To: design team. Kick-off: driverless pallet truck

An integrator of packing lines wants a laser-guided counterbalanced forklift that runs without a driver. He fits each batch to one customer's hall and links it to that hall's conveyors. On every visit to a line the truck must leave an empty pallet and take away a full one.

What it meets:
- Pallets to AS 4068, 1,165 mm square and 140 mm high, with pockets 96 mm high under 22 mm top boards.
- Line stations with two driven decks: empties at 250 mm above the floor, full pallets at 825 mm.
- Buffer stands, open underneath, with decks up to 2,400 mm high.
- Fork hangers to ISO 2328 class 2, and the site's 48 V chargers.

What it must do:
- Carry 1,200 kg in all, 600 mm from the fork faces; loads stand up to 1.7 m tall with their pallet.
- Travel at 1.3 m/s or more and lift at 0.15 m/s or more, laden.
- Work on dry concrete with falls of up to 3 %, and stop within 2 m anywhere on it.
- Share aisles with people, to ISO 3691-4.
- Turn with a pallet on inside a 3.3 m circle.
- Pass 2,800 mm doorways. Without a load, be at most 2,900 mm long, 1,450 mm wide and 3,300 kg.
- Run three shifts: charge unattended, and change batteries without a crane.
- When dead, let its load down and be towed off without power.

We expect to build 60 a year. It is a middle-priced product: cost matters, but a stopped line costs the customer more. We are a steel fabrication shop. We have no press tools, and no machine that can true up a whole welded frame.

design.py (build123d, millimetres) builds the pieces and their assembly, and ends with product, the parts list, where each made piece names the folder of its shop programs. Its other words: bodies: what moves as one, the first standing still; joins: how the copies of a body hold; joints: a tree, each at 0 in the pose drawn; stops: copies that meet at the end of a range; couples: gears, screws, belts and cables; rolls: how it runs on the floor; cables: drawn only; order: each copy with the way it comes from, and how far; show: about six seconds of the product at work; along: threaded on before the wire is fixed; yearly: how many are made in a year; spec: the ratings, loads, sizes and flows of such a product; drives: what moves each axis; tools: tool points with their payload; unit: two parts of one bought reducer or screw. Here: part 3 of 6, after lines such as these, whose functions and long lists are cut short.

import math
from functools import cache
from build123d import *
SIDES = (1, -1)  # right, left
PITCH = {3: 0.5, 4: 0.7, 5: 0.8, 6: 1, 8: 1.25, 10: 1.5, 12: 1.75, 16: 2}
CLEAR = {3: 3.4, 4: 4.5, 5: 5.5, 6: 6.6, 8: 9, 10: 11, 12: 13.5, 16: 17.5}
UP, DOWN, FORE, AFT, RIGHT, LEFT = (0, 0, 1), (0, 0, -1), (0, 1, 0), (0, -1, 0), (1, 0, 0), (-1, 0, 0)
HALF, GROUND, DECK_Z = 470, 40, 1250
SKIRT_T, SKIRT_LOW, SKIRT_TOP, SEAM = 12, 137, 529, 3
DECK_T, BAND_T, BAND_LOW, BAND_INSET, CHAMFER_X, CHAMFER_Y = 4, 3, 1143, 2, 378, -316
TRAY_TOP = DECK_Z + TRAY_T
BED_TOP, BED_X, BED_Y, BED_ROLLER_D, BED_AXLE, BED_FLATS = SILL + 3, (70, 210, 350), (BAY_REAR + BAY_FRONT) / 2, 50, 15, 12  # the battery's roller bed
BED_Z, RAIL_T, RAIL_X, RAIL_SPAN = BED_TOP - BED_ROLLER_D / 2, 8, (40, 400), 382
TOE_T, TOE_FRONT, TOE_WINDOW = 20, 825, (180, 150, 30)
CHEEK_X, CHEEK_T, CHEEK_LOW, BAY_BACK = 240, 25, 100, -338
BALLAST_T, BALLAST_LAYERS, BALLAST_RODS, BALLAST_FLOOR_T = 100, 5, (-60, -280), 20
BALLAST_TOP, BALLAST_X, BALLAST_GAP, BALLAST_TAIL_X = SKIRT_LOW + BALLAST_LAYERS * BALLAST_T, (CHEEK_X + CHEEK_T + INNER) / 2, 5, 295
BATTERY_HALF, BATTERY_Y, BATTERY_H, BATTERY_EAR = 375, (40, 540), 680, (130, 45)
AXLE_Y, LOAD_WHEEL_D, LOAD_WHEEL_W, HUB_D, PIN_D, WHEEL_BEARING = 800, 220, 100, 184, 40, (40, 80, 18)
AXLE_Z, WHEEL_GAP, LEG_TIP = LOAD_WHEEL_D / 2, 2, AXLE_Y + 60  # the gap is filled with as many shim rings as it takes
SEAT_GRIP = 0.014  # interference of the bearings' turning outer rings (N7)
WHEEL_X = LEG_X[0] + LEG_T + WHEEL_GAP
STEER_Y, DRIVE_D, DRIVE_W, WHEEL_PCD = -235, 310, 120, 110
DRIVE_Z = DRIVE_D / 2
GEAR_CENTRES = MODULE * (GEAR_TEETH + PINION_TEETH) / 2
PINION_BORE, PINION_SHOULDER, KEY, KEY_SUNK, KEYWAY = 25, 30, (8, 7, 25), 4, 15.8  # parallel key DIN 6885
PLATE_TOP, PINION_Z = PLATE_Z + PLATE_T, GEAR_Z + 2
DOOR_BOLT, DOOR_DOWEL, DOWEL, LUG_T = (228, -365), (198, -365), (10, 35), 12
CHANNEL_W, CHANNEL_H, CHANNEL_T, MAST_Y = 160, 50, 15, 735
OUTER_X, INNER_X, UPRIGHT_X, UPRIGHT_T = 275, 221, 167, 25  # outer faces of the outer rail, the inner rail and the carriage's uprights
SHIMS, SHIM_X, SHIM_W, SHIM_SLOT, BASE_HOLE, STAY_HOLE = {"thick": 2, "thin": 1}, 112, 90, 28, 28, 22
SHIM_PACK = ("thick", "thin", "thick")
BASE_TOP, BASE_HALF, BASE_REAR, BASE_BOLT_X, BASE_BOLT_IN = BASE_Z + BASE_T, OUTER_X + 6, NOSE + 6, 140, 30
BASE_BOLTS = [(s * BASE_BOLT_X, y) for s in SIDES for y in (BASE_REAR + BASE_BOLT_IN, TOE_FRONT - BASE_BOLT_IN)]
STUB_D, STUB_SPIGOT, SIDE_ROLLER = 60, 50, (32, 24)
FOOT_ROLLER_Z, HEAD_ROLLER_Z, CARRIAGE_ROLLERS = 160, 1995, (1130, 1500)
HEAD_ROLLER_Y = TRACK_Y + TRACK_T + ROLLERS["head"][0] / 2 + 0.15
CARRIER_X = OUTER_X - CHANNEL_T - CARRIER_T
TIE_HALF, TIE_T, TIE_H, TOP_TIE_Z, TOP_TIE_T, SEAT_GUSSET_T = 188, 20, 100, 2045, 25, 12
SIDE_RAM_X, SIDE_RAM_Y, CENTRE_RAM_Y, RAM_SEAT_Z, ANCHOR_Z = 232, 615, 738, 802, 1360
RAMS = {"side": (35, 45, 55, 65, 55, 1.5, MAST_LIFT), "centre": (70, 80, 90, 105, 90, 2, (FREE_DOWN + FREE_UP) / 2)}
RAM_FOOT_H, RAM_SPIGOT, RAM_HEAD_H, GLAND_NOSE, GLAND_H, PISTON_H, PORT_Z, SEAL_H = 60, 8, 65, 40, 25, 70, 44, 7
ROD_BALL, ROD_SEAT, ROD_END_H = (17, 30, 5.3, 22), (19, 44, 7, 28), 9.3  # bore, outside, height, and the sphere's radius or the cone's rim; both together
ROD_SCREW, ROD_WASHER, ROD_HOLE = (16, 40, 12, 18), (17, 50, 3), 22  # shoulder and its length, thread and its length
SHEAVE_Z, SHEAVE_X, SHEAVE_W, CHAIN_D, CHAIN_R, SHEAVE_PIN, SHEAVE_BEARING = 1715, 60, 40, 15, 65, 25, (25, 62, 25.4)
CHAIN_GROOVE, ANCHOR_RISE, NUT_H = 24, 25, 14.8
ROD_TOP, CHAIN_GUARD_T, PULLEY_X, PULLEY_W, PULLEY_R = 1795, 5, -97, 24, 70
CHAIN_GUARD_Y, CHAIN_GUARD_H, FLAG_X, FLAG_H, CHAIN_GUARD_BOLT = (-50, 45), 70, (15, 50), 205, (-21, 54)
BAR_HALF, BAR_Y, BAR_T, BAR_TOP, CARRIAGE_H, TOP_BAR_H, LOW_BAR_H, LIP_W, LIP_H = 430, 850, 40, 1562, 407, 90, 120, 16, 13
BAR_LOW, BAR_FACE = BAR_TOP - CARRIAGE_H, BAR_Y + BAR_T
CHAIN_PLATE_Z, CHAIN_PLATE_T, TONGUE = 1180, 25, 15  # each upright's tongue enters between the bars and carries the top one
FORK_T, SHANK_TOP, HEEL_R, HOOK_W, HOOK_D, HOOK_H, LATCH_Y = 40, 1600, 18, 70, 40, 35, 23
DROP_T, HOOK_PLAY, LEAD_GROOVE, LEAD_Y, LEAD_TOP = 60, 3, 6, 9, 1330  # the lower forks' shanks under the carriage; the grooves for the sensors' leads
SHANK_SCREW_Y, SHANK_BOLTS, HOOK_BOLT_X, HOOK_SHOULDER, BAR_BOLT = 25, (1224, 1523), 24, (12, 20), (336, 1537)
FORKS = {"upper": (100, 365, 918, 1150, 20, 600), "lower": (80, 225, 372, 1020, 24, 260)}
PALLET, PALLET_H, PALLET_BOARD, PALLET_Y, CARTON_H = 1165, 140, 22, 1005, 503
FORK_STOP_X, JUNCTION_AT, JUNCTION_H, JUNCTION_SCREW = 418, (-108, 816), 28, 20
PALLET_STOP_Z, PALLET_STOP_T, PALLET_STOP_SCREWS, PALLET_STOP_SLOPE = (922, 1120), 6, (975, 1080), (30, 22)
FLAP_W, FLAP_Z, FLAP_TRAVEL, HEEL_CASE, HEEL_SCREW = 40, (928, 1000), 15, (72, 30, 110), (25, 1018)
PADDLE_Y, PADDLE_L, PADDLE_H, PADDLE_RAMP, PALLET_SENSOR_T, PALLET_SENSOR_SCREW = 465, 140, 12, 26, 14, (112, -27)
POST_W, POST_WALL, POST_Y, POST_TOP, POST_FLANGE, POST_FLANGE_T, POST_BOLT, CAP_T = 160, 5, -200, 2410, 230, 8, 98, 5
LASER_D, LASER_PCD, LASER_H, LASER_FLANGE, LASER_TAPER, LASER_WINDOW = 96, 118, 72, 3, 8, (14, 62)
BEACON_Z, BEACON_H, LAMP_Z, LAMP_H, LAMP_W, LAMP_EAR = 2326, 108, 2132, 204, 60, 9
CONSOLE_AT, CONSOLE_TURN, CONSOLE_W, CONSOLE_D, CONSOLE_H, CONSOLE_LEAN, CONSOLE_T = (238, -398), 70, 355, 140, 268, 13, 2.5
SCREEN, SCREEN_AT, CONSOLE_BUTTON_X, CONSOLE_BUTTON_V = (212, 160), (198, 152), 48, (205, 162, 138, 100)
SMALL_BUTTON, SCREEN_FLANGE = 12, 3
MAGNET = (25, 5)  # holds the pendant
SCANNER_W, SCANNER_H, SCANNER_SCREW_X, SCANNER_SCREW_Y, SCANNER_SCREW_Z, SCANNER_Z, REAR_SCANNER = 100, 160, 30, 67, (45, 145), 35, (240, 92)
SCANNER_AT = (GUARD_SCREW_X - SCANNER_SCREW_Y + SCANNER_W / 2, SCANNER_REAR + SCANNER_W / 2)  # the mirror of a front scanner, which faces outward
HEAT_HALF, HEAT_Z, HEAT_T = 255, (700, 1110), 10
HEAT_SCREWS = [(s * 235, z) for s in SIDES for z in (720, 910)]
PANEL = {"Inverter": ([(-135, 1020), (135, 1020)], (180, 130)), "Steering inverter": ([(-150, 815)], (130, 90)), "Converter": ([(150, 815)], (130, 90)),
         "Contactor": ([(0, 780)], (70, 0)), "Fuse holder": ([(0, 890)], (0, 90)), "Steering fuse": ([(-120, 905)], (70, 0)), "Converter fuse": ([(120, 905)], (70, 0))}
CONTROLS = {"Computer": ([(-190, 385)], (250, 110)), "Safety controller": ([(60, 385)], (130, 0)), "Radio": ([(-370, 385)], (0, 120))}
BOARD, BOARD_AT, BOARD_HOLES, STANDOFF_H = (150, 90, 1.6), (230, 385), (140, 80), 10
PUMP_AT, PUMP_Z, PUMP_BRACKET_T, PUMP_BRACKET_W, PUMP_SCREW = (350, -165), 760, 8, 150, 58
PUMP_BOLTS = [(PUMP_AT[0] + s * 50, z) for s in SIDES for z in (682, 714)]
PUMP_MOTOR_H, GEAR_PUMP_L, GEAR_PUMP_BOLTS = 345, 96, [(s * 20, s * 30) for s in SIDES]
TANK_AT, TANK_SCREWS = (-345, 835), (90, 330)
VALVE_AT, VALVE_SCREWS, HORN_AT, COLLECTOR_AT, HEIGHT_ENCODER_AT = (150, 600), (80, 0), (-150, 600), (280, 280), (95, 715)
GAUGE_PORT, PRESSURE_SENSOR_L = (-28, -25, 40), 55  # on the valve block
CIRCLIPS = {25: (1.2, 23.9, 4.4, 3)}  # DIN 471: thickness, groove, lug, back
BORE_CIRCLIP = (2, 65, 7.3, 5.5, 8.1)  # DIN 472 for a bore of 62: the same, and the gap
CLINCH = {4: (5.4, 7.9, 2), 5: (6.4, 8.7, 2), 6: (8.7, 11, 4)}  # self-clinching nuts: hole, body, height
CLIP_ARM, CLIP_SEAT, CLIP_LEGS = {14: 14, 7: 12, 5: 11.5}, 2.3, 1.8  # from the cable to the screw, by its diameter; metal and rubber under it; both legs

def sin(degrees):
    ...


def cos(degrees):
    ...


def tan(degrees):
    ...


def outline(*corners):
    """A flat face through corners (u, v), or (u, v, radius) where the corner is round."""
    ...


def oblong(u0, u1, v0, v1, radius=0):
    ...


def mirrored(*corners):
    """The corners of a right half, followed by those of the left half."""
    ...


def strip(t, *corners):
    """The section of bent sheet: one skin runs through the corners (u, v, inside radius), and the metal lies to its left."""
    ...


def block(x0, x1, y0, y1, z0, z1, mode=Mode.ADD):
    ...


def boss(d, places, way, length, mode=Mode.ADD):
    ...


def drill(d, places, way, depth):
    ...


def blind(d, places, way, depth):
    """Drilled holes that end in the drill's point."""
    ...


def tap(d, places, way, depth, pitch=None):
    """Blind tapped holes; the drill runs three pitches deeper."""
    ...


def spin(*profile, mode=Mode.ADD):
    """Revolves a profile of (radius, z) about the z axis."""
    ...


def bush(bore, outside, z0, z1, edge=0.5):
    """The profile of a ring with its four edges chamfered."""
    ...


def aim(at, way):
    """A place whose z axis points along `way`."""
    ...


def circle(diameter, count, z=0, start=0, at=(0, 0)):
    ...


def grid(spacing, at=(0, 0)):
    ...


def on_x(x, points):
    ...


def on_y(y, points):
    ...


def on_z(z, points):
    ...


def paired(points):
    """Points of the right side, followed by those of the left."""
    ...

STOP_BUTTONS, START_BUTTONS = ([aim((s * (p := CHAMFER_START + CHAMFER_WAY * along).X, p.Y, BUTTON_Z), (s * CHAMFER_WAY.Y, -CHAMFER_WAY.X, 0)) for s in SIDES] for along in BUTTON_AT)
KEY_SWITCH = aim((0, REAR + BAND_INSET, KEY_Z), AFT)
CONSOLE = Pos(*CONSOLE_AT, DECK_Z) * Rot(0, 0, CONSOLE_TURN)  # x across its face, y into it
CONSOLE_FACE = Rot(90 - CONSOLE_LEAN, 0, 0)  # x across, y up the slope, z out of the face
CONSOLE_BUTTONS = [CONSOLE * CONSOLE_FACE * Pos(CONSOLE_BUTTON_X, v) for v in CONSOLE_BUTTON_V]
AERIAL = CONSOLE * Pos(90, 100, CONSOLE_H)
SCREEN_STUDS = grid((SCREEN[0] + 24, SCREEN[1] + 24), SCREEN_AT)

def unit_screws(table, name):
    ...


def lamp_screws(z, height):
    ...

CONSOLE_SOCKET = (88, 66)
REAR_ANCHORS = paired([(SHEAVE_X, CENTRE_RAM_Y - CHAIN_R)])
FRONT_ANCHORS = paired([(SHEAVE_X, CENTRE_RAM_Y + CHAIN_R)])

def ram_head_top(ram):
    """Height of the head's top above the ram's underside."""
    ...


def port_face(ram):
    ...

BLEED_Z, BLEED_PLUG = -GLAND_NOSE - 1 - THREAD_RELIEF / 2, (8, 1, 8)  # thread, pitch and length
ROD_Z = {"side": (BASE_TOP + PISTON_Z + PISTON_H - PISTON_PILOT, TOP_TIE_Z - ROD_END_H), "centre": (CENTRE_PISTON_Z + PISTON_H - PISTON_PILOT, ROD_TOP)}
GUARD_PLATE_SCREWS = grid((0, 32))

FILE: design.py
@cache
def make_rod_ball():
    bore, outside, high, radius = ROD_BALL
    with BuildPart() as ball:
        spin((bore / 2, 0), (outside / 2, 0), (outside / 2, high + 1), (bore / 2, high + 1))
        with Locations((0, 0, high - math.sqrt(radius**2 - bore**2 / 4))):
            Sphere(radius, mode=Mode.INTERSECT)
    return ball.part


@cache
def make_rod_seat():
    """Its cone, of 120 degrees, faces down."""
    bore, outside, high, rim = ROD_SEAT
    with BuildPart() as seat:
        spin((rim / 2, 0), (outside / 2, 0), (outside / 2, high), (bore / 2, high), (bore / 2, (rim - bore) / 2 * tan(30)))
    return seat.part


@cache
def make_rod_screw():
    """Its shoulder seats on z = 0."""
    d, long, thread, reach = ROD_SCREW
    with BuildPart() as screw:
        spin((0, -reach), (thread / 2 - 1, -reach), (thread / 2, 1 - reach), (thread / 2, -4), (4.8, -4), (4.8, 0), (d / 2, 0), (d / 2, long), (12, long), (12, long + 9), (11, long + 10), (0, long + 10))
        with BuildSketch(Plane.XY.offset(long + 10)):
            RegularPolygon(4, 6, major_radius=False)
        extrude(amount=-6.6, mode=Mode.SUBTRACT)
    return screw.part


def gland_oring(ram):
    return RAMS[ram][4] - 3, 3


@cache
def make_oring(bore, cord):
    with BuildPart() as ring:
        Torus((bore + cord) / 2, cord / 2)
    return ring.part


@cache
def make_port_fitting():
    with BuildPart() as fitting:
        boss(16, [(0, 0, -12)], UP, 12)
        with BuildSketch():
            RegularPolygon(11, 6, major_radius=False)
        extrude(amount=10)
        boss(16, [(0, 0, 10)], UP, 16)
        drill(8, [(0, 0, -12)], UP, 38)
    return fitting.part


# ---------------------------------------------------------------- crosshead
BEARING_X = (SHEAVE_X - SHEAVE_BEARING[2] / 2, SHEAVE_X + SHEAVE_BEARING[2] / 2)
PULLEY_OUT = PULLEY_X - PULLEY_W / 2 - 0.3


def sheave_profile():
    """About its middle plane; the bearing goes in from +z, and a circlip keeps it."""
    half, tread, seat, low = SHEAVE_W / 2, CHAIN_R - CHAIN_D / 2, (SHEAVE_BEARING[1] - SEAT_GRIP) / 2, -SHEAVE_BEARING[2] / 2
    side, groove, slot = CHAIN_GROOVE / 2, BORE_CIRCLIP[1] / 2, BORE_CIRCLIP[0] + 0.15
    return ((seat - 3, -half), (tread + 9, -half), (tread + 9, -side), (tread, -side), (tread, side), (tread + 9, side), (tread + 9, half),
            (seat + 0.6, half), (seat, half - 0.6), (seat, slot - low), (groove, slot - low), (groove, -low), (seat, -low), (seat, low), (seat - 3, low))


@cache
def make_sheave():
    with BuildPart() as sheave:
        spin(*sheave_profile())
    return sheave.part


def pulley_profile():
    half, bore, tread = PULLEY_W / 2, SHEAVE_PIN / 2 + 0.1, PULLEY_R - 7
    return (bore, -half), (tread + 10, -half), (tread + 10, 4 - half), (tread, 4 - half), (tread, half - 4), (tread + 10, half - 4), (tread + 10, half), (bore, half)


@cache
def make_cable_pulley():
    with BuildPart() as pulley:
        spin(*pulley_profile())
    return pulley.part


def sheave_pin_profile():
    r, groove, wide = SHEAVE_PIN / 2 - 0.01, CIRCLIPS[SHEAVE_PIN][1] / 2, CIRCLIPS[SHEAVE_PIN][0] + 0.1
    a, b = PULLEY_OUT, BEARING_X[1]
    return ((0, a - 5), (r - 1, a - 5), (r, a - 4), (r, a - wide), (groove, a - wide), (groove, a), (r, a), (r, b), (groove, b), (groove, b + wide), (r, b + wide), (r, b + 4), (r - 1, b + 5), (0, b + 5))


@cache
def make_sheave_pin():
    with BuildPart() as pin:
        spin(*sheave_pin_profile())
    return pin.part


SHEAVE_SPACER_L = round(BEARING_X[0] - RAMS["centre"][0] / 2, 1)


def sheave_spacer_profile():
    return bush(SHEAVE_PIN + 0.2, SHEAVE_PIN + 8, 0, SHEAVE_SPACER_L)


@cache
def make_sheave_spacer():
    with BuildPart() as spacer:
        spin(*sheave_spacer_profile())
    return spacer.part


@cache
def make_chain_guard():
    (rear, front), t = CHAIN_GUARD_Y, CHAIN_GUARD_T
    with BuildPart() as guard:
        extrude(Plane.YZ.offset(-110) * strip(t, (rear, CHAIN_GUARD_H), (rear, 0, t), (front, 0)), amount=190)
        extrude(Plane.XZ.offset(-rear) * outline((FLAG_X[0], CHAIN_GUARD_H), (FLAG_X[1], CHAIN_GUARD_H), (FLAG_X[1], FLAG_H, 5), (FLAG_X[0], FLAG_H, 5)), amount=-t)
        drill(8, on_y(rear, [CHAIN_GUARD_BOLT]), FORE, t)
        drill(CLEAR[8], on_z(0, GUARD_PLATE_SCREWS), UP, CHAIN_GUARD_T)
    return guard.part


@cache
def make_chain_anchor():
    """The chain is pinned in the comb at its top; a nut on each side of the plate sets the chain's length by 10 either way."""
    with BuildPart() as anchor:
        boss(16, [(0, 0, -78)], UP, 78)
        block(-12, 12, -11, 11, 0, 55)
        for x in (-7, 3):
            block(x, x + 4, -11, 11, 30, 55, Mode.SUBTRACT)
    return anchor.part


# ---------------------------------------------------------------- carriage and forks
LATCH_X = paired([(FORKS[fork][1], BAR_FACE - LATCH_Y - 5) for fork in FORKS])
FORK_STOPS = paired([(FORK_STOP_X, BAR_FACE - (BAR_T + LIP_W) / 2)])
JUNCTION_SCREWS = [(JUNCTION_AT[0] + s * JUNCTION_SCREW, JUNCTION_AT[1] + s * JUNCTION_SCREW) for s in SIDES]


def carriage_profile(height):
    """Its lip is at the top, flush with the front face y = 0."""
    return (0, 0), (-LIP_W, 0), (-LIP_W, -LIP_H), (-BAR_T, -LIP_H), (-BAR_T, -height), (0, -height)


def carriage_bar(height):
    extrude(Plane.YZ * outline(*carriage_profile(height)), amount=BAR_HALF, both=True)


@cache
def make_top_bar():
    with BuildPart() as bar:
        carriage_bar(TOP_BAR_H)
        blind(11, [(x, y - BAR_FACE, -LIP_H) for x, y in LATCH_X], DOWN, 12)  # for the forks' latch pins
        tap(10, [(x, y - BAR_FACE, -LIP_H) for x, y in FORK_STOPS], DOWN, 18)  # the heads of these screws keep the hooks on the bar
        tap(10, paired([(BAR_BOLT[0], -BAR_T, BAR_BOLT[1] - BAR_TOP)]), FORE, 18)
    return bar.part


@cache
def make_low_bar():
    with BuildPart() as bar:
        carriage_bar(LOW_BAR_H)
    return bar.part


@cache
def make_upright():
    """Both bars are set against its tongue for welding, which gives the carriage its height."""
    low, top = CARRIAGE_ROLLERS[0] - 60, BAR_TOP - LIP_H - 6
    a, b = BAR_LOW + LOW_BAR_H, BAR_TOP - TOP_BAR_H
    with BuildPart() as plate:
        extrude(Plane.YZ * outline((MAST_Y - 45, low, 30), (MAST_Y + 45, low, 30), (BAR_Y, BAR_LOW + LIP_H + 6), (BAR_Y, a), (BAR_Y + TONGUE, a, 3), (BAR_Y + TONGUE, b, 3), (BAR_Y, b),
                                   (BAR_Y, top), (MAST_Y - 45, top, 30)), amount=UPRIGHT_T)
        drill(STUB_SPIGOT, [(0, MAST_Y, z) for z in CARRIAGE_ROLLERS], RIGHT, UPRIGHT_T)
    return plate.part


@cache
def make_chain_plate():
    half = UPRIGHT_X - UPRIGHT_T
    with BuildPart() as plate:
        with BuildSketch():
            add(oblong(-half, half, CENTRE_RAM_Y + 40, BAR_Y))
            with Locations((0, CENTRE_RAM_Y)):
                Circle(RAMS["centre"][3] / 2 + 14, mode=Mode.SUBTRACT)
        extrude(amount=CHAIN_PLATE_T)
        drill(CLEAR[16], on_z(0, FRONT_ANCHORS), UP, CHAIN_PLATE_T)
        tap(5, on_z(CHAIN_PLATE_T, JUNCTION_SCREWS), DOWN, 10)
    return plate.part


TIP_SENSOR_DEPTH, HOOK_TOP, LOW_SEAT = 50, HOOK_H - LIP_H + 1, BAR_LOW - HOOK_PLAY
HOOK = (0, 0), (0, HOOK_TOP), (-HOOK_D, HOOK_TOP), (-HOOK_D, 1 - LIP_H), (-LIP_W - 1, 1 - LIP_H), (-LIP_W - 1, 0)  # about its seat; the groove takes the bar's lip
HOOK_BOLT_Z = LOW_SEAT - HOOK_TOP / 2
PALLET_SENSOR_SCREWS = [(PADDLE_Y + s * PALLET_SENSOR_SCREW[0], FORKS["lower"][2] + PALLET_SENSOR_SCREW[1]) for s in SIDES]


def fork_taps(fork):
    """Thread, places, way, depth and pitch of a fork's tapped holes: for the latch pin, the tip sensor, and what is screwed to its sides and low hook."""
    width, _, top, length, tip, _ = FORKS[fork]
    d, sides, depth = (10, [(SHANK_SCREW_Y, z) for z in PALLET_STOP_SCREWS + SHANK_BOLTS], 18) if fork == "upper" else (5, PALLET_SENSOR_SCREWS, 12)
    return [(16, [(0, -LATCH_Y - 5, BAR_TOP + HOOK_TOP)], DOWN, HOOK_H, PITCH[16]), (12, [(0, FORK_T + length, top - tip / 2)], AFT, 27, 1),
            *[(d, on_x(s * width / 2, sides), (-s, 0, 0), depth, PITCH[d]) for s in SIDES], *[(10, paired([(HOOK_BOLT_X, -HOOK_D, HOOK_BOLT_Z)]), FORE, 18, PITCH[10])] * (fork == "upper")]


@cache
def make_fork(fork):
    """As the fork maker supplies it, with an upset heel and welded hooks. Its back lies on y = 0."""
    width, _, top, length, tip, taper = FORKS[fork]
    end, under, lead_z, half = FORK_T + length, LOW_SEAT - HOOK_TOP, top - tip / 2, LEAD_GROOVE / 2
    back = [(0, top - FORK_T, 15)] if fork == "upper" else [(0, under), (FORK_T - DROP_T, under), (FORK_T - DROP_T, top - FORK_T, 25)]
    groove = strip(LEAD_GROOVE, (LEAD_Y - half, LEAD_TOP), (LEAD_Y - half, lead_z - half, 30), (end - TIP_SENSOR_DEPTH + 12, lead_z - half))
    with BuildPart() as blade:
        extrude(Plane.YZ * outline((0, SHANK_TOP), *back, (end - taper, top - FORK_T), (end, top - tip, 3), (end, top, 3), (FORK_T, top, HEEL_R), (FORK_T, SHANK_TOP, 10)), amount=width / 2, both=True)
        for seat, way in ((BAR_TOP, 1), (LOW_SEAT, -1)):
            extrude(Plane.YZ * outline(*[(y, seat + way * z) for y, z in HOOK]), amount=HOOK_W / 2, both=True)
        for s in SIDES:
            x, z = s * HOOK_W / 2, BAR_TOP + HOOK_TOP
            extrude(Plane.XZ * outline((x, z), (x - s * HOOK_SHOULDER[0], z), (x, z - HOOK_SHOULDER[1])), amount=HOOK_D, mode=Mode.SUBTRACT)
            extrude(Plane.YZ.offset(s * width / 2) * groove, amount=-s * LEAD_GROOVE, mode=Mode.SUBTRACT)
        for d, places, way, depth, pitch in fork_taps(fork):
            drill(d, places, way, depth)
        blind(11, [(0, end, lead_z)], AFT, TIP_SENSOR_DEPTH)
        drill(5, [(-width / 2, end - TIP_SENSOR_DEPTH + 8, lead_z)], RIGHT, width)  # the tip sensor's lead leaves here
    return blade.part


@cache
def make_latch_pin():
    with BuildPart() as pin:
        spin((0, -HOOK_H - 10), (5, -HOOK_H - 10), (5, -20), (8, -20), (8, 0), (11, 0), (11, 8), (6, 8), (6, 34), (14, 36), (14, 44, 3), (0, 44))
        extrude(Plane.XZ * outline(*mirrored((9, 3), (42, 25, 3), (38, 31, 3), (9, 14))), amount=5, both=True)  # the lever that lifts it
    return pin.part


@cache
def make_pallet_stop():
    half, (low, high), t = FORKS["upper"][0] / 2 + PALLET_STOP_T, PALLET_STOP_Z, PALLET_STOP_T
    reach, (run, drop), notch = PALLET_Y - BAR_FACE, PALLET_STOP_SLOPE, FLAP_W / 2 + 2
    with BuildPart() as stop:
        extrude(Pos(0, 0, low) * strip(t, (half, 2), (half, reach, 8), (-half, reach, 8), (-half, 2)), amount=high - low)
        extrude(Plane.YZ * outline((reach, high), (reach - 15 - run, high), (reach - 15, high - drop), (reach, high - drop)), amount=half, both=True, mode=Mode.SUBTRACT)
        extrude(Plane.XZ.offset(-reach) * oblong(-notch, notch, low - 10, FLAP_Z[1] + 2, 3), amount=t, mode=Mode.SUBTRACT)  # for the flap
        drill(CLEAR[10], [(-half, SHANK_SCREW_Y, z) for z in PALLET_STOP_SCREWS], RIGHT, 2 * half)
        drill(CLEAR[5], on_y(reach, paired([HEEL_SCREW])), AFT, t)
    return stop.part


@cache
def make_pallet():
    half, board = PALLET / 2, PALLET_BOARD
    with BuildPart() as pallet:
        for k in range(7):
            y = k * (PALLET - 140) / 6
            block(-half, half, y, y + 140, 0, board)
            if k % 3 == 0:
                block(-half, half, y, y + 140, board - PALLET_H, 2 * board - PALLET_H)
        for x in (-half, -25, half - 50):
            block(x, x + 50, 0, PALLET, 2 * board - PALLET_H, 0)
    return pallet.part


@cache
def make_cartons():
    """Three layers of ten cartons."""
    half, short, seam = 562, 281, 4
    with BuildPart() as stack:
        block(8 - half, half - 8, 8, 2 * half - 8, 0, 3 * CARTON_H - 8)
        for layer in range(3):
            long = half - short / 2
            cartons = [(s * (half - long / 2), (k + 0.5) * short, long, short) for s in SIDES for k in range(4)] + [(0, half + s * half / 2, short, half) for s in SIDES]
            for x, y, w, d in cartons:
                block(x - w / 2 + seam, x + w / 2 - seam, y - d / 2 + seam, y + d / 2 - seam, layer * CARTON_H + 2 * seam * bool(layer), (layer + 1) * CARTON_H)
    return stack.part


# ---------------------------------------------------------------- hydraulics and electrics
@cache
def make_heat_plate():
    with BuildPart() as plate:
        extrude(Plane.XZ * oblong(-HEAT_HALF, HEAT_HALF, *HEAT_Z, 8), amount=HEAT_T)
        drill(CLEAR[8], on_y(0, HEAT_SCREWS), AFT, HEAT_T)
        drill(6, on_y(0, [p for name in PANEL for p in unit_screws(PANEL, name)]), AFT, HEAT_T)
    return plate.part


@cache
def make_pump_bracket():
    t, half = PUMP_BRACKET_T, PUMP_BRACKET_W / 2
    with BuildPart() as bracket:
        extrude(Plane.YZ * strip(t, (0, -98), (0, 0, 10), (PUMP_AT[1] - half - 5, 0)), amount=half, both=True)
        drill(CLEAR[10], [(x - PUMP_AT[0], 0, z - PUMP_Z) for x, z in PUMP_BOLTS], AFT, t)
        drill(112, [(0, PUMP_AT[1], 0)], DOWN, t)
        drill(8, on_z(0, grid((2 * PUMP_SCREW, 2 * PUMP_SCREW), (0, PUMP_AT[1]))), DOWN, t)
    return bracket.part


@cache
def make_pump_motor():
    with BuildPart() as motor:
        extrude(oblong(-72, 72, -72, 72, 12), amount=12)
        spin((0, 12), (70, 12), (70, PUMP_MOTOR_H - 65), (73, PUMP_MOTOR_H - 65), (73, PUMP_MOTOR_H, 6), (0, PUMP_MOTOR_H))
        with PolarLocations(70, 20):
            with Locations((0, 0, PUMP_MOTOR_H - 33)):
                Box(14, 10, 40, mode=Mode.SUBTRACT)  # cooling slots
        boss(10, [(-60, y, 200) for y in (-22, 0, 22)], LEFT, 26)
        drill(CLEAR[8], on_z(0, grid((2 * PUMP_SCREW, 2 * PUMP_SCREW))), UP, 12)
        drill(50, [(0, 0, 0)], UP, 20)
        drill(8, on_z(0, GEAR_PUMP_BOLTS), UP, 16)
    return motor.part


@cache
def make_gear_pump():
    with BuildPart() as pump:
        extrude(oblong(-36, 36, -44, 44, 18), amount=-GEAR_PUMP_L)
        drill(CLEAR[8], on_z(0, GEAR_PUMP_BOLTS), DOWN, GEAR_PUMP_L)
        boss(50, [(0, 0, 0)], UP, 20)
        boss(22, [(-36, y, -55) for y in (-18, 18)], LEFT, 10)
    return pump.part


def unit_base(spacing, t, screw=6, margin=10):
    """The mounting foot of a bought unit, on z = 0."""
    x, y = (max(s / 2 + margin, 15) for s in spacing)
    extrude(oblong(-x, x, -y, y, 4), amount=t)
    drill(CLEAR[screw], on_z(0, grid(spacing)), UP, t)

@cache
def make_oil_tank():
    with BuildPart() as tank:
        unit_base(TANK_SCREWS, 6, 8, 14)
        extrude(Plane.XZ * oblong(-78, 78, 0, 290, 20), amount=145, both=True)
        extrude(Plane.XZ * oblong(-74, 74, 4, 286, 16), amount=141, both=True, mode=Mode.SUBTRACT)
        boss(70, [(0, 145, 110)], FORE, 45)  # return filter
        boss(50, [(0, 145, 220)], FORE, 30)  # filler and breather
        boss(24, [(78, y, 120) for y in (-125, -85)], RIGHT, 16)
    return tank.part


@cache
def make_valve_block():
    with BuildPart() as valve:
        unit_base(VALVE_SCREWS, 14, 8, 12)
        block(-28, 28, -45, 45, 0, 70)
        boss(38, [(0, 45, 36)], FORE, 48)  # coil of the lowering valve
        boss(22, [(0, -20, 70)], UP, 22)  # relief valve
        boss(14, [(0, 22, 70)], UP, 12)
        boss(32, [(0, 22, 82)], UP, 12)  # knob of the manual lowering valve, drawn as one with the block, shut
        boss(20, [(0, -45, 36)], AFT, 16)
        boss(20, [(28, 25, 45)], RIGHT, 16)
        boss(20, [(-28, 25, 45)], LEFT, 16)
        drill(14, [GAUGE_PORT], RIGHT, 15)
    return valve.part


@cache
def make_pressure_sensor():
    with BuildPart() as sensor:
        boss(14, [(0, 0, -12)], UP, 12)
        with BuildSketch():
            RegularPolygon(11, 6, major_radius=False)
        extrude(amount=10)
        spin((0, 10), (10.5, 10), (10.5, PRESSURE_SENSOR_L - 12, 2), (6, PRESSURE_SENSOR_L - 12), (6, PRESSURE_SENSOR_L), (0, PRESSURE_SENSOR_L))
    return sensor.part


@cache
def make_hose_tee():
    with BuildPart() as tee:
        extrude(oblong(-32, 32, -14, 14, 4), amount=10)
        block(-14, 14, -14, 14, 0, 56)
        boss(18, [(-16, 0, PORT_Z)], RIGHT, 32)
        boss(18, [(0, 0, 56)], UP, 14)
        drill(CLEAR[6], on_z(0, grid((48, 0))), UP, 10)
    return tee.part


@cache
def make_inverter(name):
    """AC motor controller with five power studs and a keyed signal plug."""
    spacing = PANEL[name][1]
    x, y = spacing[0] / 2 - 9, spacing[1] / 2 + 8
    with BuildPart() as unit:
        unit_base(spacing, 8)
        extrude(Pos(0, 0, 8) * oblong(-x, x, -y, y, 8), amount=42)
        boss(14, [(k * x / 2.6, -y + 22, 50) for k in range(-2, 3)], UP, 14)
        block(-25, 25, y - 38, y - 14, 50, 66)
    return unit.part


@cache
def make_converter():
    spacing = PANEL["Converter"][1]
    with BuildPart() as unit:
        unit_base(spacing, 4)
        block(-55, 55, -52, 52, 4, 40)
        for k in range(-5, 6):
            block(10 * k - 1.5, 10 * k + 1.5, -52, 25, 40, 54)
        block(-30, 30, 32, 50, 40, 56)
    return unit.part


@cache
def make_contactor():
    with BuildPart() as unit:
        unit_base(PANEL["Contactor"][1], 4)
        boss(48, [(0, -40, 28)], FORE, 55)
        block(-26, 26, 10, 42, 4, 54)
        boss(10, [(s * 14, 26, 54) for s in SIDES], UP, 14)
    return unit.part


@cache
def make_fuse_holder():
    with BuildPart() as unit:
        unit_base(PANEL["Fuse holder"][1], 8)
        block(-14, 14, -36, 36, 8, 30)
        boss(10, [(0, s * 27, 30) for s in SIDES], UP, 14)
    return unit.part


@cache
def make_branch_fuse():
    with BuildPart() as unit:
        unit_base(PANEL["Steering fuse"][1], 8)
        block(-26, 26, -12, 12, 8, 26)
        boss(8, [(s * 17, 0, 26) for s in SIDES], UP, 10)
    return unit.part


@cache
def make_junction_box():
    with BuildPart() as box:
        extrude(oblong(-28, 28, -28, 28, 6), amount=JUNCTION_H)
        drill(CLEAR[5], [(s * JUNCTION_SCREW, s * JUNCTION_SCREW, 0) for s in SIDES], UP, JUNCTION_H)
    return box.part


@cache
def make_p_clip(d):
    """On z = 0, with the cable along y and the screw at +x; band and rubber are drawn as one"""
    centre = (0, -7.2, d / 2 + CLIP_SEAT)
    with BuildPart() as clip:
        boss(d + 2 * CLIP_SEAT, [centre], FORE, 14.4)
        boss(d + 6.2, [centre, (0, 4, centre[2])], FORE, 3.2)  # the rubber's lips
        split(bisect_by=Plane.XY)
        extrude(outline((0, -6), (CLIP_ARM[d] + 6, -6, 4.8), (CLIP_ARM[d] + 6, 6, 4.8), (0, 6)), amount=CLIP_LEGS)
        drill(d, [centre], FORE, 14.4)
        drill(5.3, [(CLIP_ARM[d], 0, 0)], UP, CLIP_LEGS)
    return clip.part


@cache
def make_horn():
    with BuildPart() as horn:
        extrude(oblong(-12, 12, -70, 14, 5), amount=4)
        add(Pos(0, -60, 0) * Solid.make_cylinder(38, 30))
        boss(44, [(0, -60, 30)], UP, 6)
        drill(CLEAR[8], [(0, 0, 0)], UP, 4)
    return horn.part


@cache
def make_computer():
    with BuildPart() as unit:
        unit_base(CONTROLS["Computer"][1], 3, 5)
        block(-115, 115, -65, 65, 3, 55)
        for k in range(-9, 10):
            block(12 * k - 1.5, 12 * k + 1.5, -65, 65, 55, 70)
        boss(15, [(x, -65, 28) for x in (-80, -40, 0, 40, 80)], AFT, 10)
    return unit.part


@cache
def make_safety_controller():
    with BuildPart() as unit:
        unit_base(CONTROLS["Safety controller"][1], 3, 5)
        for k in range(5):
            block(-56 + 22.5 * k, -34.5 + 22.5 * k, -48, 48, 3, 105)
            block(-54 + 22.5 * k, -36.5 + 22.5 * k, -60, -48, 40, 80)
        block(-56, 55.5, -45, 45, 0, 95)
    return unit.part


@cache
def make_radio():
    with BuildPart() as unit:
        unit_base(CONTROLS["Radio"][1], 3, 5)
        extrude(oblong(-32, 32, -50, 50, 5), amount=34)
        boss(12, [(32, y, 18) for y in (-30, 30)], RIGHT, 8)
    return unit.part


@cache
def make_io_board():
    with BuildPart() as board:
        with BuildSketch():
            Rectangle(*BOARD[:2])
            with GridLocations(*BOARD_HOLES, 2, 2):
                Circle(1.6, mode=Mode.SUBTRACT)
        extrude(amount=BOARD[2])
    return board.part


@cache
def make_standoff():
    with BuildPart() as standoff:
        with BuildSketch():
            RegularPolygon(2.75, 6, major_radius=False, rotation=30)
        extrude(amount=STANDOFF_H)
        boss(2.35, [(0, 0, 0)], DOWN, 0.75)
        boss(3, [(0, 0, -6)], UP, 5.25)
        drill(3, [(0, 0, STANDOFF_H)], DOWN, 6)
    return standoff.part


@cache
def make_battery():
    """24 cells in a steel tray, with their vents and links."""
    (rear, front), cells = BATTERY_Y, BATTERY_H - 45
    depth = (front - rear - 16) / 4
    with BuildPart() as battery:
        block(-BATTERY_HALF, BATTERY_HALF, rear, front, 0, BATTERY_H)
        block(6 - BATTERY_HALF, BATTERY_HALF - 6, rear + 6, front - 6, cells - 10, BATTERY_H, Mode.SUBTRACT)
        lids = [(121 * (i - 2.5), rear + 8 + depth * (j + 0.5)) for i in range(6) for j in range(4)]
        add([Solid.make_box(118, depth - 3, 10, Plane((x - 59, y - depth / 2 + 1.5, cells - 10))) for x, y in lids])
        boss(34, on_z(cells, lids), UP, 24)
        add([Solid.make_box(62, 20, 18, Plane((x + 29.5, y + 25, cells))) for x, y in lids if x < 250])
        for s in SIDES:  # lifting ears
            y, (long, high) = (rear + front) / 2 + s * (front - rear) / 4, BATTERY_EAR
            ear = outline((y - long / 2, BATTERY_H), (y + long / 2, BATTERY_H), (y + long / 2 - 10, BATTERY_H + high, 15), (y - long / 2 + 20, BATTERY_H + high, 15))
            extrude(Plane.YZ.offset(s * BATTERY_HALF) * ear, amount=-6 * s)
        drill(24, [(-BATTERY_HALF, rear + (front - rear) * f, BATTERY_H - 22) for f in (0.25, 0.75)], RIGHT, 6)  # lifting eyes
        drill(24, [(BATTERY_HALF, rear + (front - rear) * f, BATTERY_H - 22) for f in (0.25, 0.75)], LEFT, 6)
    return battery.part


@cache
def make_battery_plug():
    with BuildPart() as plug:
        extrude(oblong(-36, 36, -78, 14, 4), amount=10)
        extrude(oblong(-34, 34, -74, -14, 5), amount=42)
        drill(CLEAR[6], on_z(0, grid((40, 0))), UP, 10)
    return plug.part


@cache
def make_charge_collector():
    with BuildPart() as unit:
        unit_base((0, 190), 10, 8, 15)
        extrude(oblong(-55, 55, -80, 80, 6), amount=18)
        for s in SIDES:
            block(s * 28 - 18, s * 28 + 18, -70, 70, 18, 28)
    return unit.part


@cache
def make_height_encoder():
    with BuildPart() as unit:
        unit_base((0, 100), 5)
        block(-50, 35, -35, 35, 0, 85)
        boss(58, [(-50, 0, 45)], LEFT, 40)
        boss(12, [(25, 20, 85)], UP, 15)
    return unit.part


# ---------------------------------------------------------------- lamps, buttons and sensors
SCANNER_TAPS = [(paired([(SCANNER_SCREW_X, 0, z) for z in SCANNER_SCREW_Z]), FORE)] + [([(s * SCANNER_W / 2, SCANNER_SCREW_Y, z) for z in SCANNER_SCREW_Z], (-s, 0, 0)) for s in SIDES]


@cache
def make_scanner():
    """Hung upside down, with its back, and so its blind quarter, on y = 0."""
    half = SCANNER_W / 2
    with BuildPart() as scanner:
        extrude(Pos(0, 0, 36) * outline(*mirrored((half, 0, 4), (half, SCANNER_W, 20))), amount=SCANNER_H - 36)
        add(Pos(0, half, 0) * Solid.make_cone(36, 46, 36))
        for places, way in SCANNER_TAPS:
            drill(8, places, way, 15)
    return scanner.part


@cache
def make_navigation_laser():
    with BuildPart() as laser:
        foot, rim = LASER_D / 2 + 2, LASER_PCD / 2 + 8
        spin((0, -55), (LASER_D / 2, -55), (LASER_D / 2, 0), (rim, 0), (rim, LASER_FLANGE), (foot, LASER_FLANGE), (foot - LASER_TAPER, LASER_H, 6), (0, LASER_H))
        for z in LASER_WINDOW:  # its seams
            r = foot - 1 - LASER_TAPER * (z - LASER_FLANGE) / (LASER_H - LASER_FLANGE)
            spin((r, z), (r + 3, z), (r + 3, z + 1.5), (r, z + 1.5), mode=Mode.SUBTRACT)
        drill(CLEAR[5], circle(LASER_PCD, 4, start=45), UP, LASER_FLANGE)
    return laser.part


@cache
def make_lamp_base(height):
    """On z = 0, with its length along y."""
    with BuildPart() as base:
        extrude(oblong(-LAMP_W / 2, LAMP_W / 2, -height / 2 - 2 * LAMP_EAR, height / 2 + 2 * LAMP_EAR, 15), amount=6)
        drill(CLEAR[5], [(0, y, 0) for y in lamp_screws(0, height)], UP, 6)
    return base.part


@cache
def make_lens(height, reach, ends, flutes=0):
    """A half-round lens from y = 0 up; `ends` of its two ends are rounded."""
    with BuildPart() as lens:
        extrude(Plane.XZ * outline(*mirrored((LAMP_W / 2 - 2, 6), (LAMP_W / 2 - 2, reach, LAMP_W / 2 - 4))), amount=-height)
        fillet([e for e in lens.edges() for y in (height, 0)[:ends] if abs(e.center().Y - y) < 0.01 and e.center().Z > 7], 8)
        if flutes:
            drill(6, [((LAMP_W / 2) * cos(a), 0, reach - LAMP_W / 2 + 4 + (LAMP_W / 2 - 2) * sin(a)) for k in range(flutes) for a in [180 * (k + 0.5) / flutes]], FORE, height)
    return lens.part


PANEL_THREAD, PANEL_PITCH = 22, 1.5


def panel_body(depth):
    boss(PANEL_THREAD, [(0, 0, -14)], UP, 14)
    boss(20, [(0, 0, -depth)], UP, depth - 14)


@cache
def make_stop_button():
    with BuildPart() as button:
        panel_body(47)
        spin((0, 0), (14.5, 0), (14.5, 8), (11, 8), (11, 13), (20, 14), (20, 26, 6), (0, 29))
    return button.part


@cache
def make_push_button(d=30):
    with BuildPart() as button:
        panel_body(42)
        spin((0, 0), (d / 2, 0), (d / 2, 9, 2), (d / 2 - 4, 9), (d / 2 - 4, 15, 3), (0, 16))
    return button.part


@cache
def make_console_button():
    r = SMALL_BUTTON / 2
    with BuildPart() as button:
        spin((0, -18), (r - 1, -18), (r - 1, -12), (r, -12), (r, 0), (r + 1, 0), (r + 1, 0.7), (r + 0.2, 1.5), (4.5, 1.5), (4.5, 1.8), (0, 1.8))
        for s in SIDES:
            block(s * 2.5 - 0.25, s * 2.5 + 0.25, -1.1, 1.1, -23, -18)  # solder tabs
    return button.part


@cache
def make_button_nut():
    """As it sits behind a panel of 2."""
    with BuildPart() as nut:
        with BuildSketch(Plane.XY.offset(-2)):
            RegularPolygon(7, 6, major_radius=False)
            Circle(SMALL_BUTTON / 2 + 0.04, mode=Mode.SUBTRACT)
        extrude(amount=-3)
    return nut.part


@cache
def make_key_switch():
    with BuildPart() as switch:
        panel_body(42)
        spin((0, 0), (15, 0), (15, 12, 3), (0, 12))
        extrude(Plane.YZ.offset(-2) * oblong(-22, 22, 11, 34, 6), amount=4)
    return switch.part


@cache
def make_socket(length):
    with BuildPart() as socket:
        panel_body(24)
        spin((0, 0), (15, 0), (15, 6), (13, 6), (13, length, 3), (0, length))
    return socket.part


@cache
def make_aerial():
    with BuildPart() as aerial:
        panel_body(20)
        spin((0, 0), (14, 0), (14, 6), (7, 10), (7, 30), (4.5, 34), (3.5, 150, 2), (0, 150))
    return aerial.part


@cache
def make_panel_nut():
    with BuildPart() as nut:
        with BuildSketch():
            RegularPolygon(14.5, 12)
            Circle(PANEL_THREAD / 2, mode=Mode.SUBTRACT)
        extrude(amount=-6)
    return nut.part


@cache
def make_pendant():
    """Its magnetic back lies on z = 0, and its cord leaves toward -y."""
    with BuildPart() as pendant:
        extrude(outline(*mirrored((22, -75, 8), (22, 10, 30), (30, 30, 30), (30, 75, 15))), amount=26)
        boss(14, on_z(26, grid((24, 24), (0, 48))), UP, 2)
        boss(10, [(0, -75, 13)], AFT, 18)
        drill(MAGNET[0] + 0.1, [(0, 0, 0)], UP, MAGNET[1])
    return pendant.part


@cache
def make_magnet():
    with BuildPart() as magnet:
        boss(MAGNET[0], [(0, 0, 0)], UP, MAGNET[1])
    return magnet.part


@cache
def make_cable_bush(w, h, radius, t):
    """Lines an opening of w x h in a plate whose face is z = 0."""
    def rim(out):
        return Face(Wire.make_circle(w / 2 + out)) if w == h else oblong(-w / 2 - out, w / 2 + out, -h / 2 - out, h / 2 + out, radius + out)

    with BuildPart() as liner:
        extrude(rim(4), amount=2, dir=UP)
        extrude(rim(0.2), amount=t + 1, dir=DOWN)
        extrude(rim(-1.5), amount=t + 2, both=True, mode=Mode.SUBTRACT)
    return liner.part


@cache
def make_screen_case():
    """Behind the panel, whose back is z = 0."""
    w, h = SCREEN
    with BuildPart() as case:
        extrude(oblong(-w / 2 - 20, w / 2 + 20, -h / 2 - 19, h / 2 + 19, 6), amount=-SCREEN_FLANGE)
        extrude(oblong(-w / 2 - 4, w / 2 + 4, -h / 2 - 4, h / 2 + 4, 6), amount=-36)
        drill(CLEAR[4], [(x - SCREEN_AT[0], y - SCREEN_AT[1], 0) for x, y in SCREEN_STUDS], DOWN, SCREEN_FLANGE)
    return case.part


@cache
def make_screen_glass():
    w, h = SCREEN
    with BuildPart() as glass:
        extrude(oblong(0.5 - w / 2, w / 2 - 0.5, 0.5 - h / 2, h / 2 - 0.5, 2), amount=CONSOLE_T)
    return glass.part


@cache
def make_coupler():
    with BuildPart() as box:
        extrude(oblong(-32, 32, -42, 42, 5), amount=100)
        boss(56, [(32, 0, 52)], RIGHT, 3)
        drill(5, on_z(0, grid((0, 50))), UP, 10)
    return box.part


PADDLE_HALF, PADDLE_FOOT = PADDLE_L / 2 + PADDLE_RAMP, 6


@cache
def make_pallet_sensor():
    """Against the fork's side at x = 0, wholly under the blade's top at z = 0."""
    (y, z), t, half = PALLET_SENSOR_SCREW, PALLET_SENSOR_T, PADDLE_HALF + 0.2
    floor = -2 * PADDLE_H - PADDLE_FOOT
    with BuildPart() as sensor:
        extrude(Plane.YZ * outline(*mirrored((y + 13, floor - 8, 6), (y + 13, -2, 10))), amount=-t)
        extrude(Plane.YZ.offset(-3) * outline(*mirrored((half + 4, floor), (half + 4, -PADDLE_H), (half, -PADDLE_H), (half, 0))), amount=6 - t, mode=Mode.SUBTRACT)
        drill(CLEAR[5], [(0, s * y, z) for s in SIDES], LEFT, t)
    return sensor.part


@cache
def make_pallet_paddle():
    """A pallet presses it down flush with the blade, and rides up its ramps from either end."""
    foot = PADDLE_HALF + 4
    with BuildPart() as paddle:
        extrude(Plane.YZ.offset(-3.1) * outline(*mirrored((foot, -PADDLE_H - PADDLE_FOOT), (foot, -PADDLE_H), (PADDLE_HALF, -PADDLE_H), (PADDLE_HALF, 0), (PADDLE_L / 2, PADDLE_H, 20))), amount=6.2 - PALLET_SENSOR_T)
    return paddle.part


FLAP_BACK, FLAP_FOOT = 6 - HEEL_CASE[1], 4


@cache
def make_heel_sensor():
    """Against the inside of the pallet stop's front, at y = 0."""
    (wide, deep, high), half, (low, top) = HEEL_CASE, FLAP_W / 2 + 0.2, FLAP_Z
    with BuildPart() as case:
        extrude(Plane.XZ * oblong(-wide / 2, wide / 2, PALLET_STOP_Z[0], PALLET_STOP_Z[0] + high, 4), amount=deep)
        block(-half, half, FLAP_BACK, 0, low - 0.2, top + 0.2, Mode.SUBTRACT)
        block(-half - FLAP_FOOT, half + FLAP_FOOT, FLAP_BACK, FLAP_BACK + FLAP_FOOT + FLAP_TRAVEL, low - 0.2, top + 0.2, Mode.SUBTRACT)
        drill(5, on_y(0, paired([HEEL_SCREW])), AFT, 13)
    return case.part


@cache
def make_heel_flap():
    """As the pallet has pressed it, flush with the stop."""
    half, foot = FLAP_W / 2, FLAP_BACK + FLAP_FOOT
    with BuildPart() as flap:
        extrude(Pos(0, 0, FLAP_Z[0]) * outline(*mirrored((half + FLAP_FOOT, FLAP_BACK), (half + FLAP_FOOT, foot), (half, foot), (half, PALLET_STOP_T, 4))), amount=FLAP_Z[1] - FLAP_Z[0])
    return flap.part


@cache
def make_tip_sensor():
    with BuildPart() as sensor:
        spin((0, -24), (6, -24), (6, -1), (5, 0), (0, 0))
    return sensor.part


# ---------------------------------------------------------------- standard parts
# head diameter (across flats on a hexagon) and head height
HEADS = {"ISO4762": {3: (5.5, 3), 4: (7, 4), 5: (8.5, 5), 6: (10, 6), 8: (13, 8), 10: (16, 10), 12: (18, 12)},
         "ISO7380": {4: (7.6, 2.2), 5: (9.5, 2.75), 6: (10.5, 3.3), 8: (14, 4.4), 10: (17.5, 5.5)},
         "ISO4017": {8: (13, 5.3), 10: (16, 6.4), 12: (18, 7.5), 16: (24, 10)}}


@cache
def make_screw(standard, d, length):
    across, high = HEADS[standard][d]
    with BuildPart() as screw:
        spin((0, -length), (d / 2 - 0.5, -length), (d / 2, 0.5 - length), (d / 2, 0), (0, 0))
        if standard == "ISO4017":
            with BuildSketch():
                RegularPolygon(across / 2, 6, major_radius=False)
            extrude(amount=high)
        else:
            top = across / 2 - 0.08 * d if standard == "ISO4762" else 0.2 * across
            spin((0, 0), (across / 2, 0), (across / 2, 0.9 * high if standard == "ISO4762" else 0.15 * high), *([] if standard == "ISO4762" else [(0.43 * across, 0.5 * high)]), (top, high), (0, high))
            with BuildSketch(Plane.XY.offset(high)):
                RegularPolygon(d * (0.41 if standard == "ISO4762" else 0.3), 6, major_radius=False)
            extrude(amount=-0.55 * high, mode=Mode.SUBTRACT)
    return screw.part


@cache
def make_nut(d=16, across=24, high=NUT_H, collar=0):
    with BuildPart() as nut:
        with BuildSketch():
            RegularPolygon(across / 2, 6, major_radius=False)
            Circle(d / 2, mode=Mode.SUBTRACT)
        extrude(amount=high)
        if collar:  # holds the nylon ring
            spin((d / 2, high), (0.47 * across, high), (0.4 * across, high + collar), (d / 2, high + collar))
    return nut.part


@cache
def make_screen_stud():
    with BuildPart() as stud:
        spin((0, 0), (2, 0), (2, 11.5), (1.5, 12), (0, 12))
    return stud.part


@cache
def make_washer(bore, outside, t):
    with BuildPart() as washer:
        spin((bore / 2, 0), (outside / 2, 0), (outside / 2, t), (bore / 2, t))
    return washer.part


ROD_L = BALLAST_TOP + 23 - (SKIRT_LOW - BALLAST_FLOOR_T) - 3


@cache
def make_ballast_rod():
    with BuildPart() as rod:
        spin((0, -ROD_L), (7.4, -ROD_L), (8, 0.6 - ROD_L), (8, 0), (0, 0))
    return rod.part


@cache
def make_set_screw(d, length):
    with BuildPart() as screw:
        spin((0, -length), (d / 2 - 1, -length), (d / 2, 1 - length), (d / 2, -0.5), (d / 2 - 0.5, 0), (0, 0))
        with BuildSketch():
            RegularPolygon(d / 4, 6, major_radius=False)
        extrude(amount=-0.4 * length, mode=Mode.SUBTRACT)
    return screw.part


@cache
def make_dowel():
    r, length = DOWEL[0] / 2, DOWEL[1]
    with BuildPart() as dowel:
        spin((0, 0), (r - 1, 0), (r, 1), (r, length - 1), (r - 1, length), (0, length))
    return dowel.part


@cache
def make_clinch_nut(d):
    shank, body, high = CLINCH[d]
    with BuildPart() as nut:
        spin((d / 2, -0.9), (shank / 2, -0.9), (shank / 2, 0), (body / 2, 0), (body / 2, high), (d / 2, high))
    return nut.part


@cache
def make_bore_circlip():
    t, groove, lug, back, gap = BORE_CIRCLIP
    r = groove / 2
    with BuildPart() as ring:
        with BuildSketch():
            Circle(r + back)
            with Locations((0, -0.2 * back)):
                Circle(r - 0.8 * back, mode=Mode.SUBTRACT)
            with Locations((0, -r)):
                Rectangle(gap + 10, 2 * lug)
            Circle(r, mode=Mode.INTERSECT)
            Rectangle(gap, 2 * r, align=(Align.CENTER, Align.MAX), mode=Mode.SUBTRACT)
        extrude(amount=t)
    return ring.part


@cache
def make_circlip(shaft):
    t, groove, lug, back = CIRCLIPS[shaft]
    r = groove / 2
    with BuildPart() as ring:
        with BuildSketch():
            with Locations((0, 0.2 * back)):
                Circle(r + 0.8 * back)
            Rectangle(3.2 * lug, r + lug, align=(Align.CENTER, Align.MAX))
            Circle(r + lug, mode=Mode.INTERSECT)
            Circle(r, mode=Mode.SUBTRACT)
            Rectangle(lug, r + 2 * lug, align=(Align.CENTER, Align.MAX), mode=Mode.SUBTRACT)
        extrude(amount=t)
    return ring.part


# ---------------------------------------------------------------- places
def both_sides(x, t, y=0, z=0):
    """For a plate that stands along the truck, t thick from x outward."""
    return [Pos(x, y, z), Pos(-x - t, y, z)]


def flipped(z, t):
    """For a lying plate of the right side, and its copy turned over on the left."""
    return [Pos(0, 0, z), Pos(0, 0, z + t) * Rot(0, 180, 0)]


def turned(y, t):
    """For a plate that stands across the right side, and its copy turned round on the left."""
    return [Pos(0, y, 0), Pos(0, y + t, 0) * Rot(0, 0, 180)]


def opposed(x, y, z):
    return [Pos(x, y, z), Pos(-x, y, z) * Rot(0, 0, 180)]


def outward(x, y, z):
    return [aim((s * x, y, z), (s, 0, 0)) for s in SIDES]


def heads(points, way):
    return [aim(p, way) for p in points]


def in_keyway(z):
    return Location(Plane((PINION_BORE / 2 - KEY_SUNK, 0, z + KEY[2] / 2), UP, RIGHT))


def on_wall(x, z, y=0):
    return Pos(x, y, z) * Rot(90, 0, 0)


WHEELS = outward(WHEEL_X, AXLE_Y, AXLE_Z)
WHEEL_BEARINGS = [wheel * Pos(0, 0, z) for wheel in WHEELS for z in (0, LOAD_WHEEL_W - WHEEL_BEARING[2])]
GEARBOX, DRIVE_HUB, MOTOR = Pos(0, STEER_Y, DRIVE_Z), Pos(0, STEER_Y, DRIVE_Z) * Rot(0, 90, 0), Pos(0, STEER_Y, PLATE_TOP)
PINIONS = opposed(GEAR_CENTRES, STEER_Y, PINION_Z)
STUBS = {"mast": outward(INNER_X, MAST_Y, FOOT_ROLLER_Z) + [p for z in CARRIAGE_ROLLERS for p in outward(UPRIGHT_X, MAST_Y, z)],
         "head": [aim((s * CARRIER_X, HEAD_ROLLER_Y, HEAD_ROLLER_Z), (-s, 0, 0)) for s in SIDES]}
SHIM_PLACES = [(leaf, Pos(x, y, GROUND + TOE_T + sum(SHIMS[under] for under in SHIM_PACK[:k]) + SHIMS[leaf] / 2) * Rot(180 * (y > MAST_Y), 180 * (x < 0), 0))
               for k, leaf in enumerate(SHIM_PACK) for x, y in BASE_BOLTS]
ROD_ENDS = [Pos(x, y, ROD_Z["side"][1]) for x, y in paired([(SIDE_RAM_X, SIDE_RAM_Y)])]
SIDE_RAMS, CENTRE_RAM = opposed(SIDE_RAM_X, SIDE_RAM_Y, BASE_TOP), Pos(0, CENTRE_RAM_Y, RAM_SEAT_Z)
SIDE_HEADS, CENTRE_HEAD = [p * Pos(0, 0, ram_head_top("side")) for p in SIDE_RAMS], CENTRE_RAM * Pos(0, 0, ram_head_top("centre")) * Rot(0, 0, 90)
BLEED_PLUGS = [p * aim((RAMS[ram][4] / 2 + 0.5 + BLEED_PLUG[2], 0, BLEED_Z), RIGHT) for ram, places in (("side", SIDE_HEADS), ("centre", [CENTRE_HEAD])) for p in places]
PORTS = [p * aim((-port_face(ram), 0, PORT_Z), LEFT) for ram, places in (("side", SIDE_RAMS), ("centre", [CENTRE_RAM])) for p in places]
SHEAVES, CROSSHEAD = outward(SHEAVE_X, CENTRE_RAM_Y, SHEAVE_Z), aim((0, CENTRE_RAM_Y, SHEAVE_Z), RIGHT)
ANCHORS = on_z(ANCHOR_Z, REAR_ANCHORS) + on_z(CHAIN_PLATE_Z + CHAIN_PLATE_T, FRONT_ANCHORS)
ANCHOR_NUTS = on_z(ANCHOR_Z - TIE_T - NUT_H, REAR_ANCHORS) + on_z(CHAIN_PLATE_Z - NUT_H, FRONT_ANCHORS)
FORK_X = [x for fork in FORKS for x in (FORKS[fork][1], -FORKS[fork][1])]
UPPER_BLADE, LOWER_BLADE = FORKS["upper"][2], FORKS["lower"][2]
INSIDE_X = {fork: FORKS[fork][1] - FORKS[fork][0] / 2 for fork in FORKS}
TIPS = {fork: (FORKS[fork][1], BAR_FACE + FORK_T + FORKS[fork][3], FORKS[fork][2] - FORKS[fork][4] / 2) for fork in FORKS}
HEEL_SENSORS = [Pos(x, PALLET_Y - PALLET_STOP_T, 0) for x in FORK_X[:2]]
PALLET_SENSORS = opposed(INSIDE_X["lower"], BAR_FACE + PADDLE_Y, LOWER_BLADE)
BEACONS, LAMPS = ([Location(Plane((s * POST_W / 2, POST_Y, z), (0, s, 0), (s, 0, 0))) for s in SIDES] for z in (BEACON_Z, LAMP_Z))
SCREEN_PLACE = CONSOLE * CONSOLE_FACE * Pos(*SCREEN_AT, -CONSOLE_T)
PENDANT_X = CONSOLE_W - 80
PENDANT = CONSOLE * Location(Plane((PENDANT_X, CONSOLE_D, 160), LEFT, FORE))  # hangs on the console's back
SERVICE_SOCKET = CONSOLE * aim((0, *CONSOLE_SOCKET), LEFT)
PANEL_NUTS = [p * Pos(0, 0, -BAND_T) for p in (*STOP_BUTTONS, *START_BUTTONS, KEY_SWITCH)] + [p * Pos(0, 0, -CONSOLE_T) for p in (*CONSOLE_BUTTONS[::3], AERIAL, SERVICE_SOCKET)]
SCANNERS = [Pos(s * (SCANNER_AT[0] - SCANNER_W / 2), SCANNER_AT[1], SCANNER_Z) * Rot(0, 0, -90 * s) for s in SIDES] + [Pos(REAR_SCANNER[0], BAY_BACK, REAR_SCANNER[1]) * Rot(0, 0, 180)]
BED_ROLLERS = [Pos(s * x, BED_Y, BED_Z) * Rot(90, 0, 0) for s in SIDES for x in BED_X]
PRESSURE_SENSOR = on_wall(*VALVE_AT) * aim(GAUGE_PORT, LEFT)
BALLAST_TIES = paired([(BALLAST_X, y) for y in BALLAST_RODS])
BOARD_Z = TRAY_TOP + STANDOFF_H
STUDS = [CONSOLE * CONSOLE_FACE * aim((*p, 0), DOWN) for p in SCREEN_STUDS]
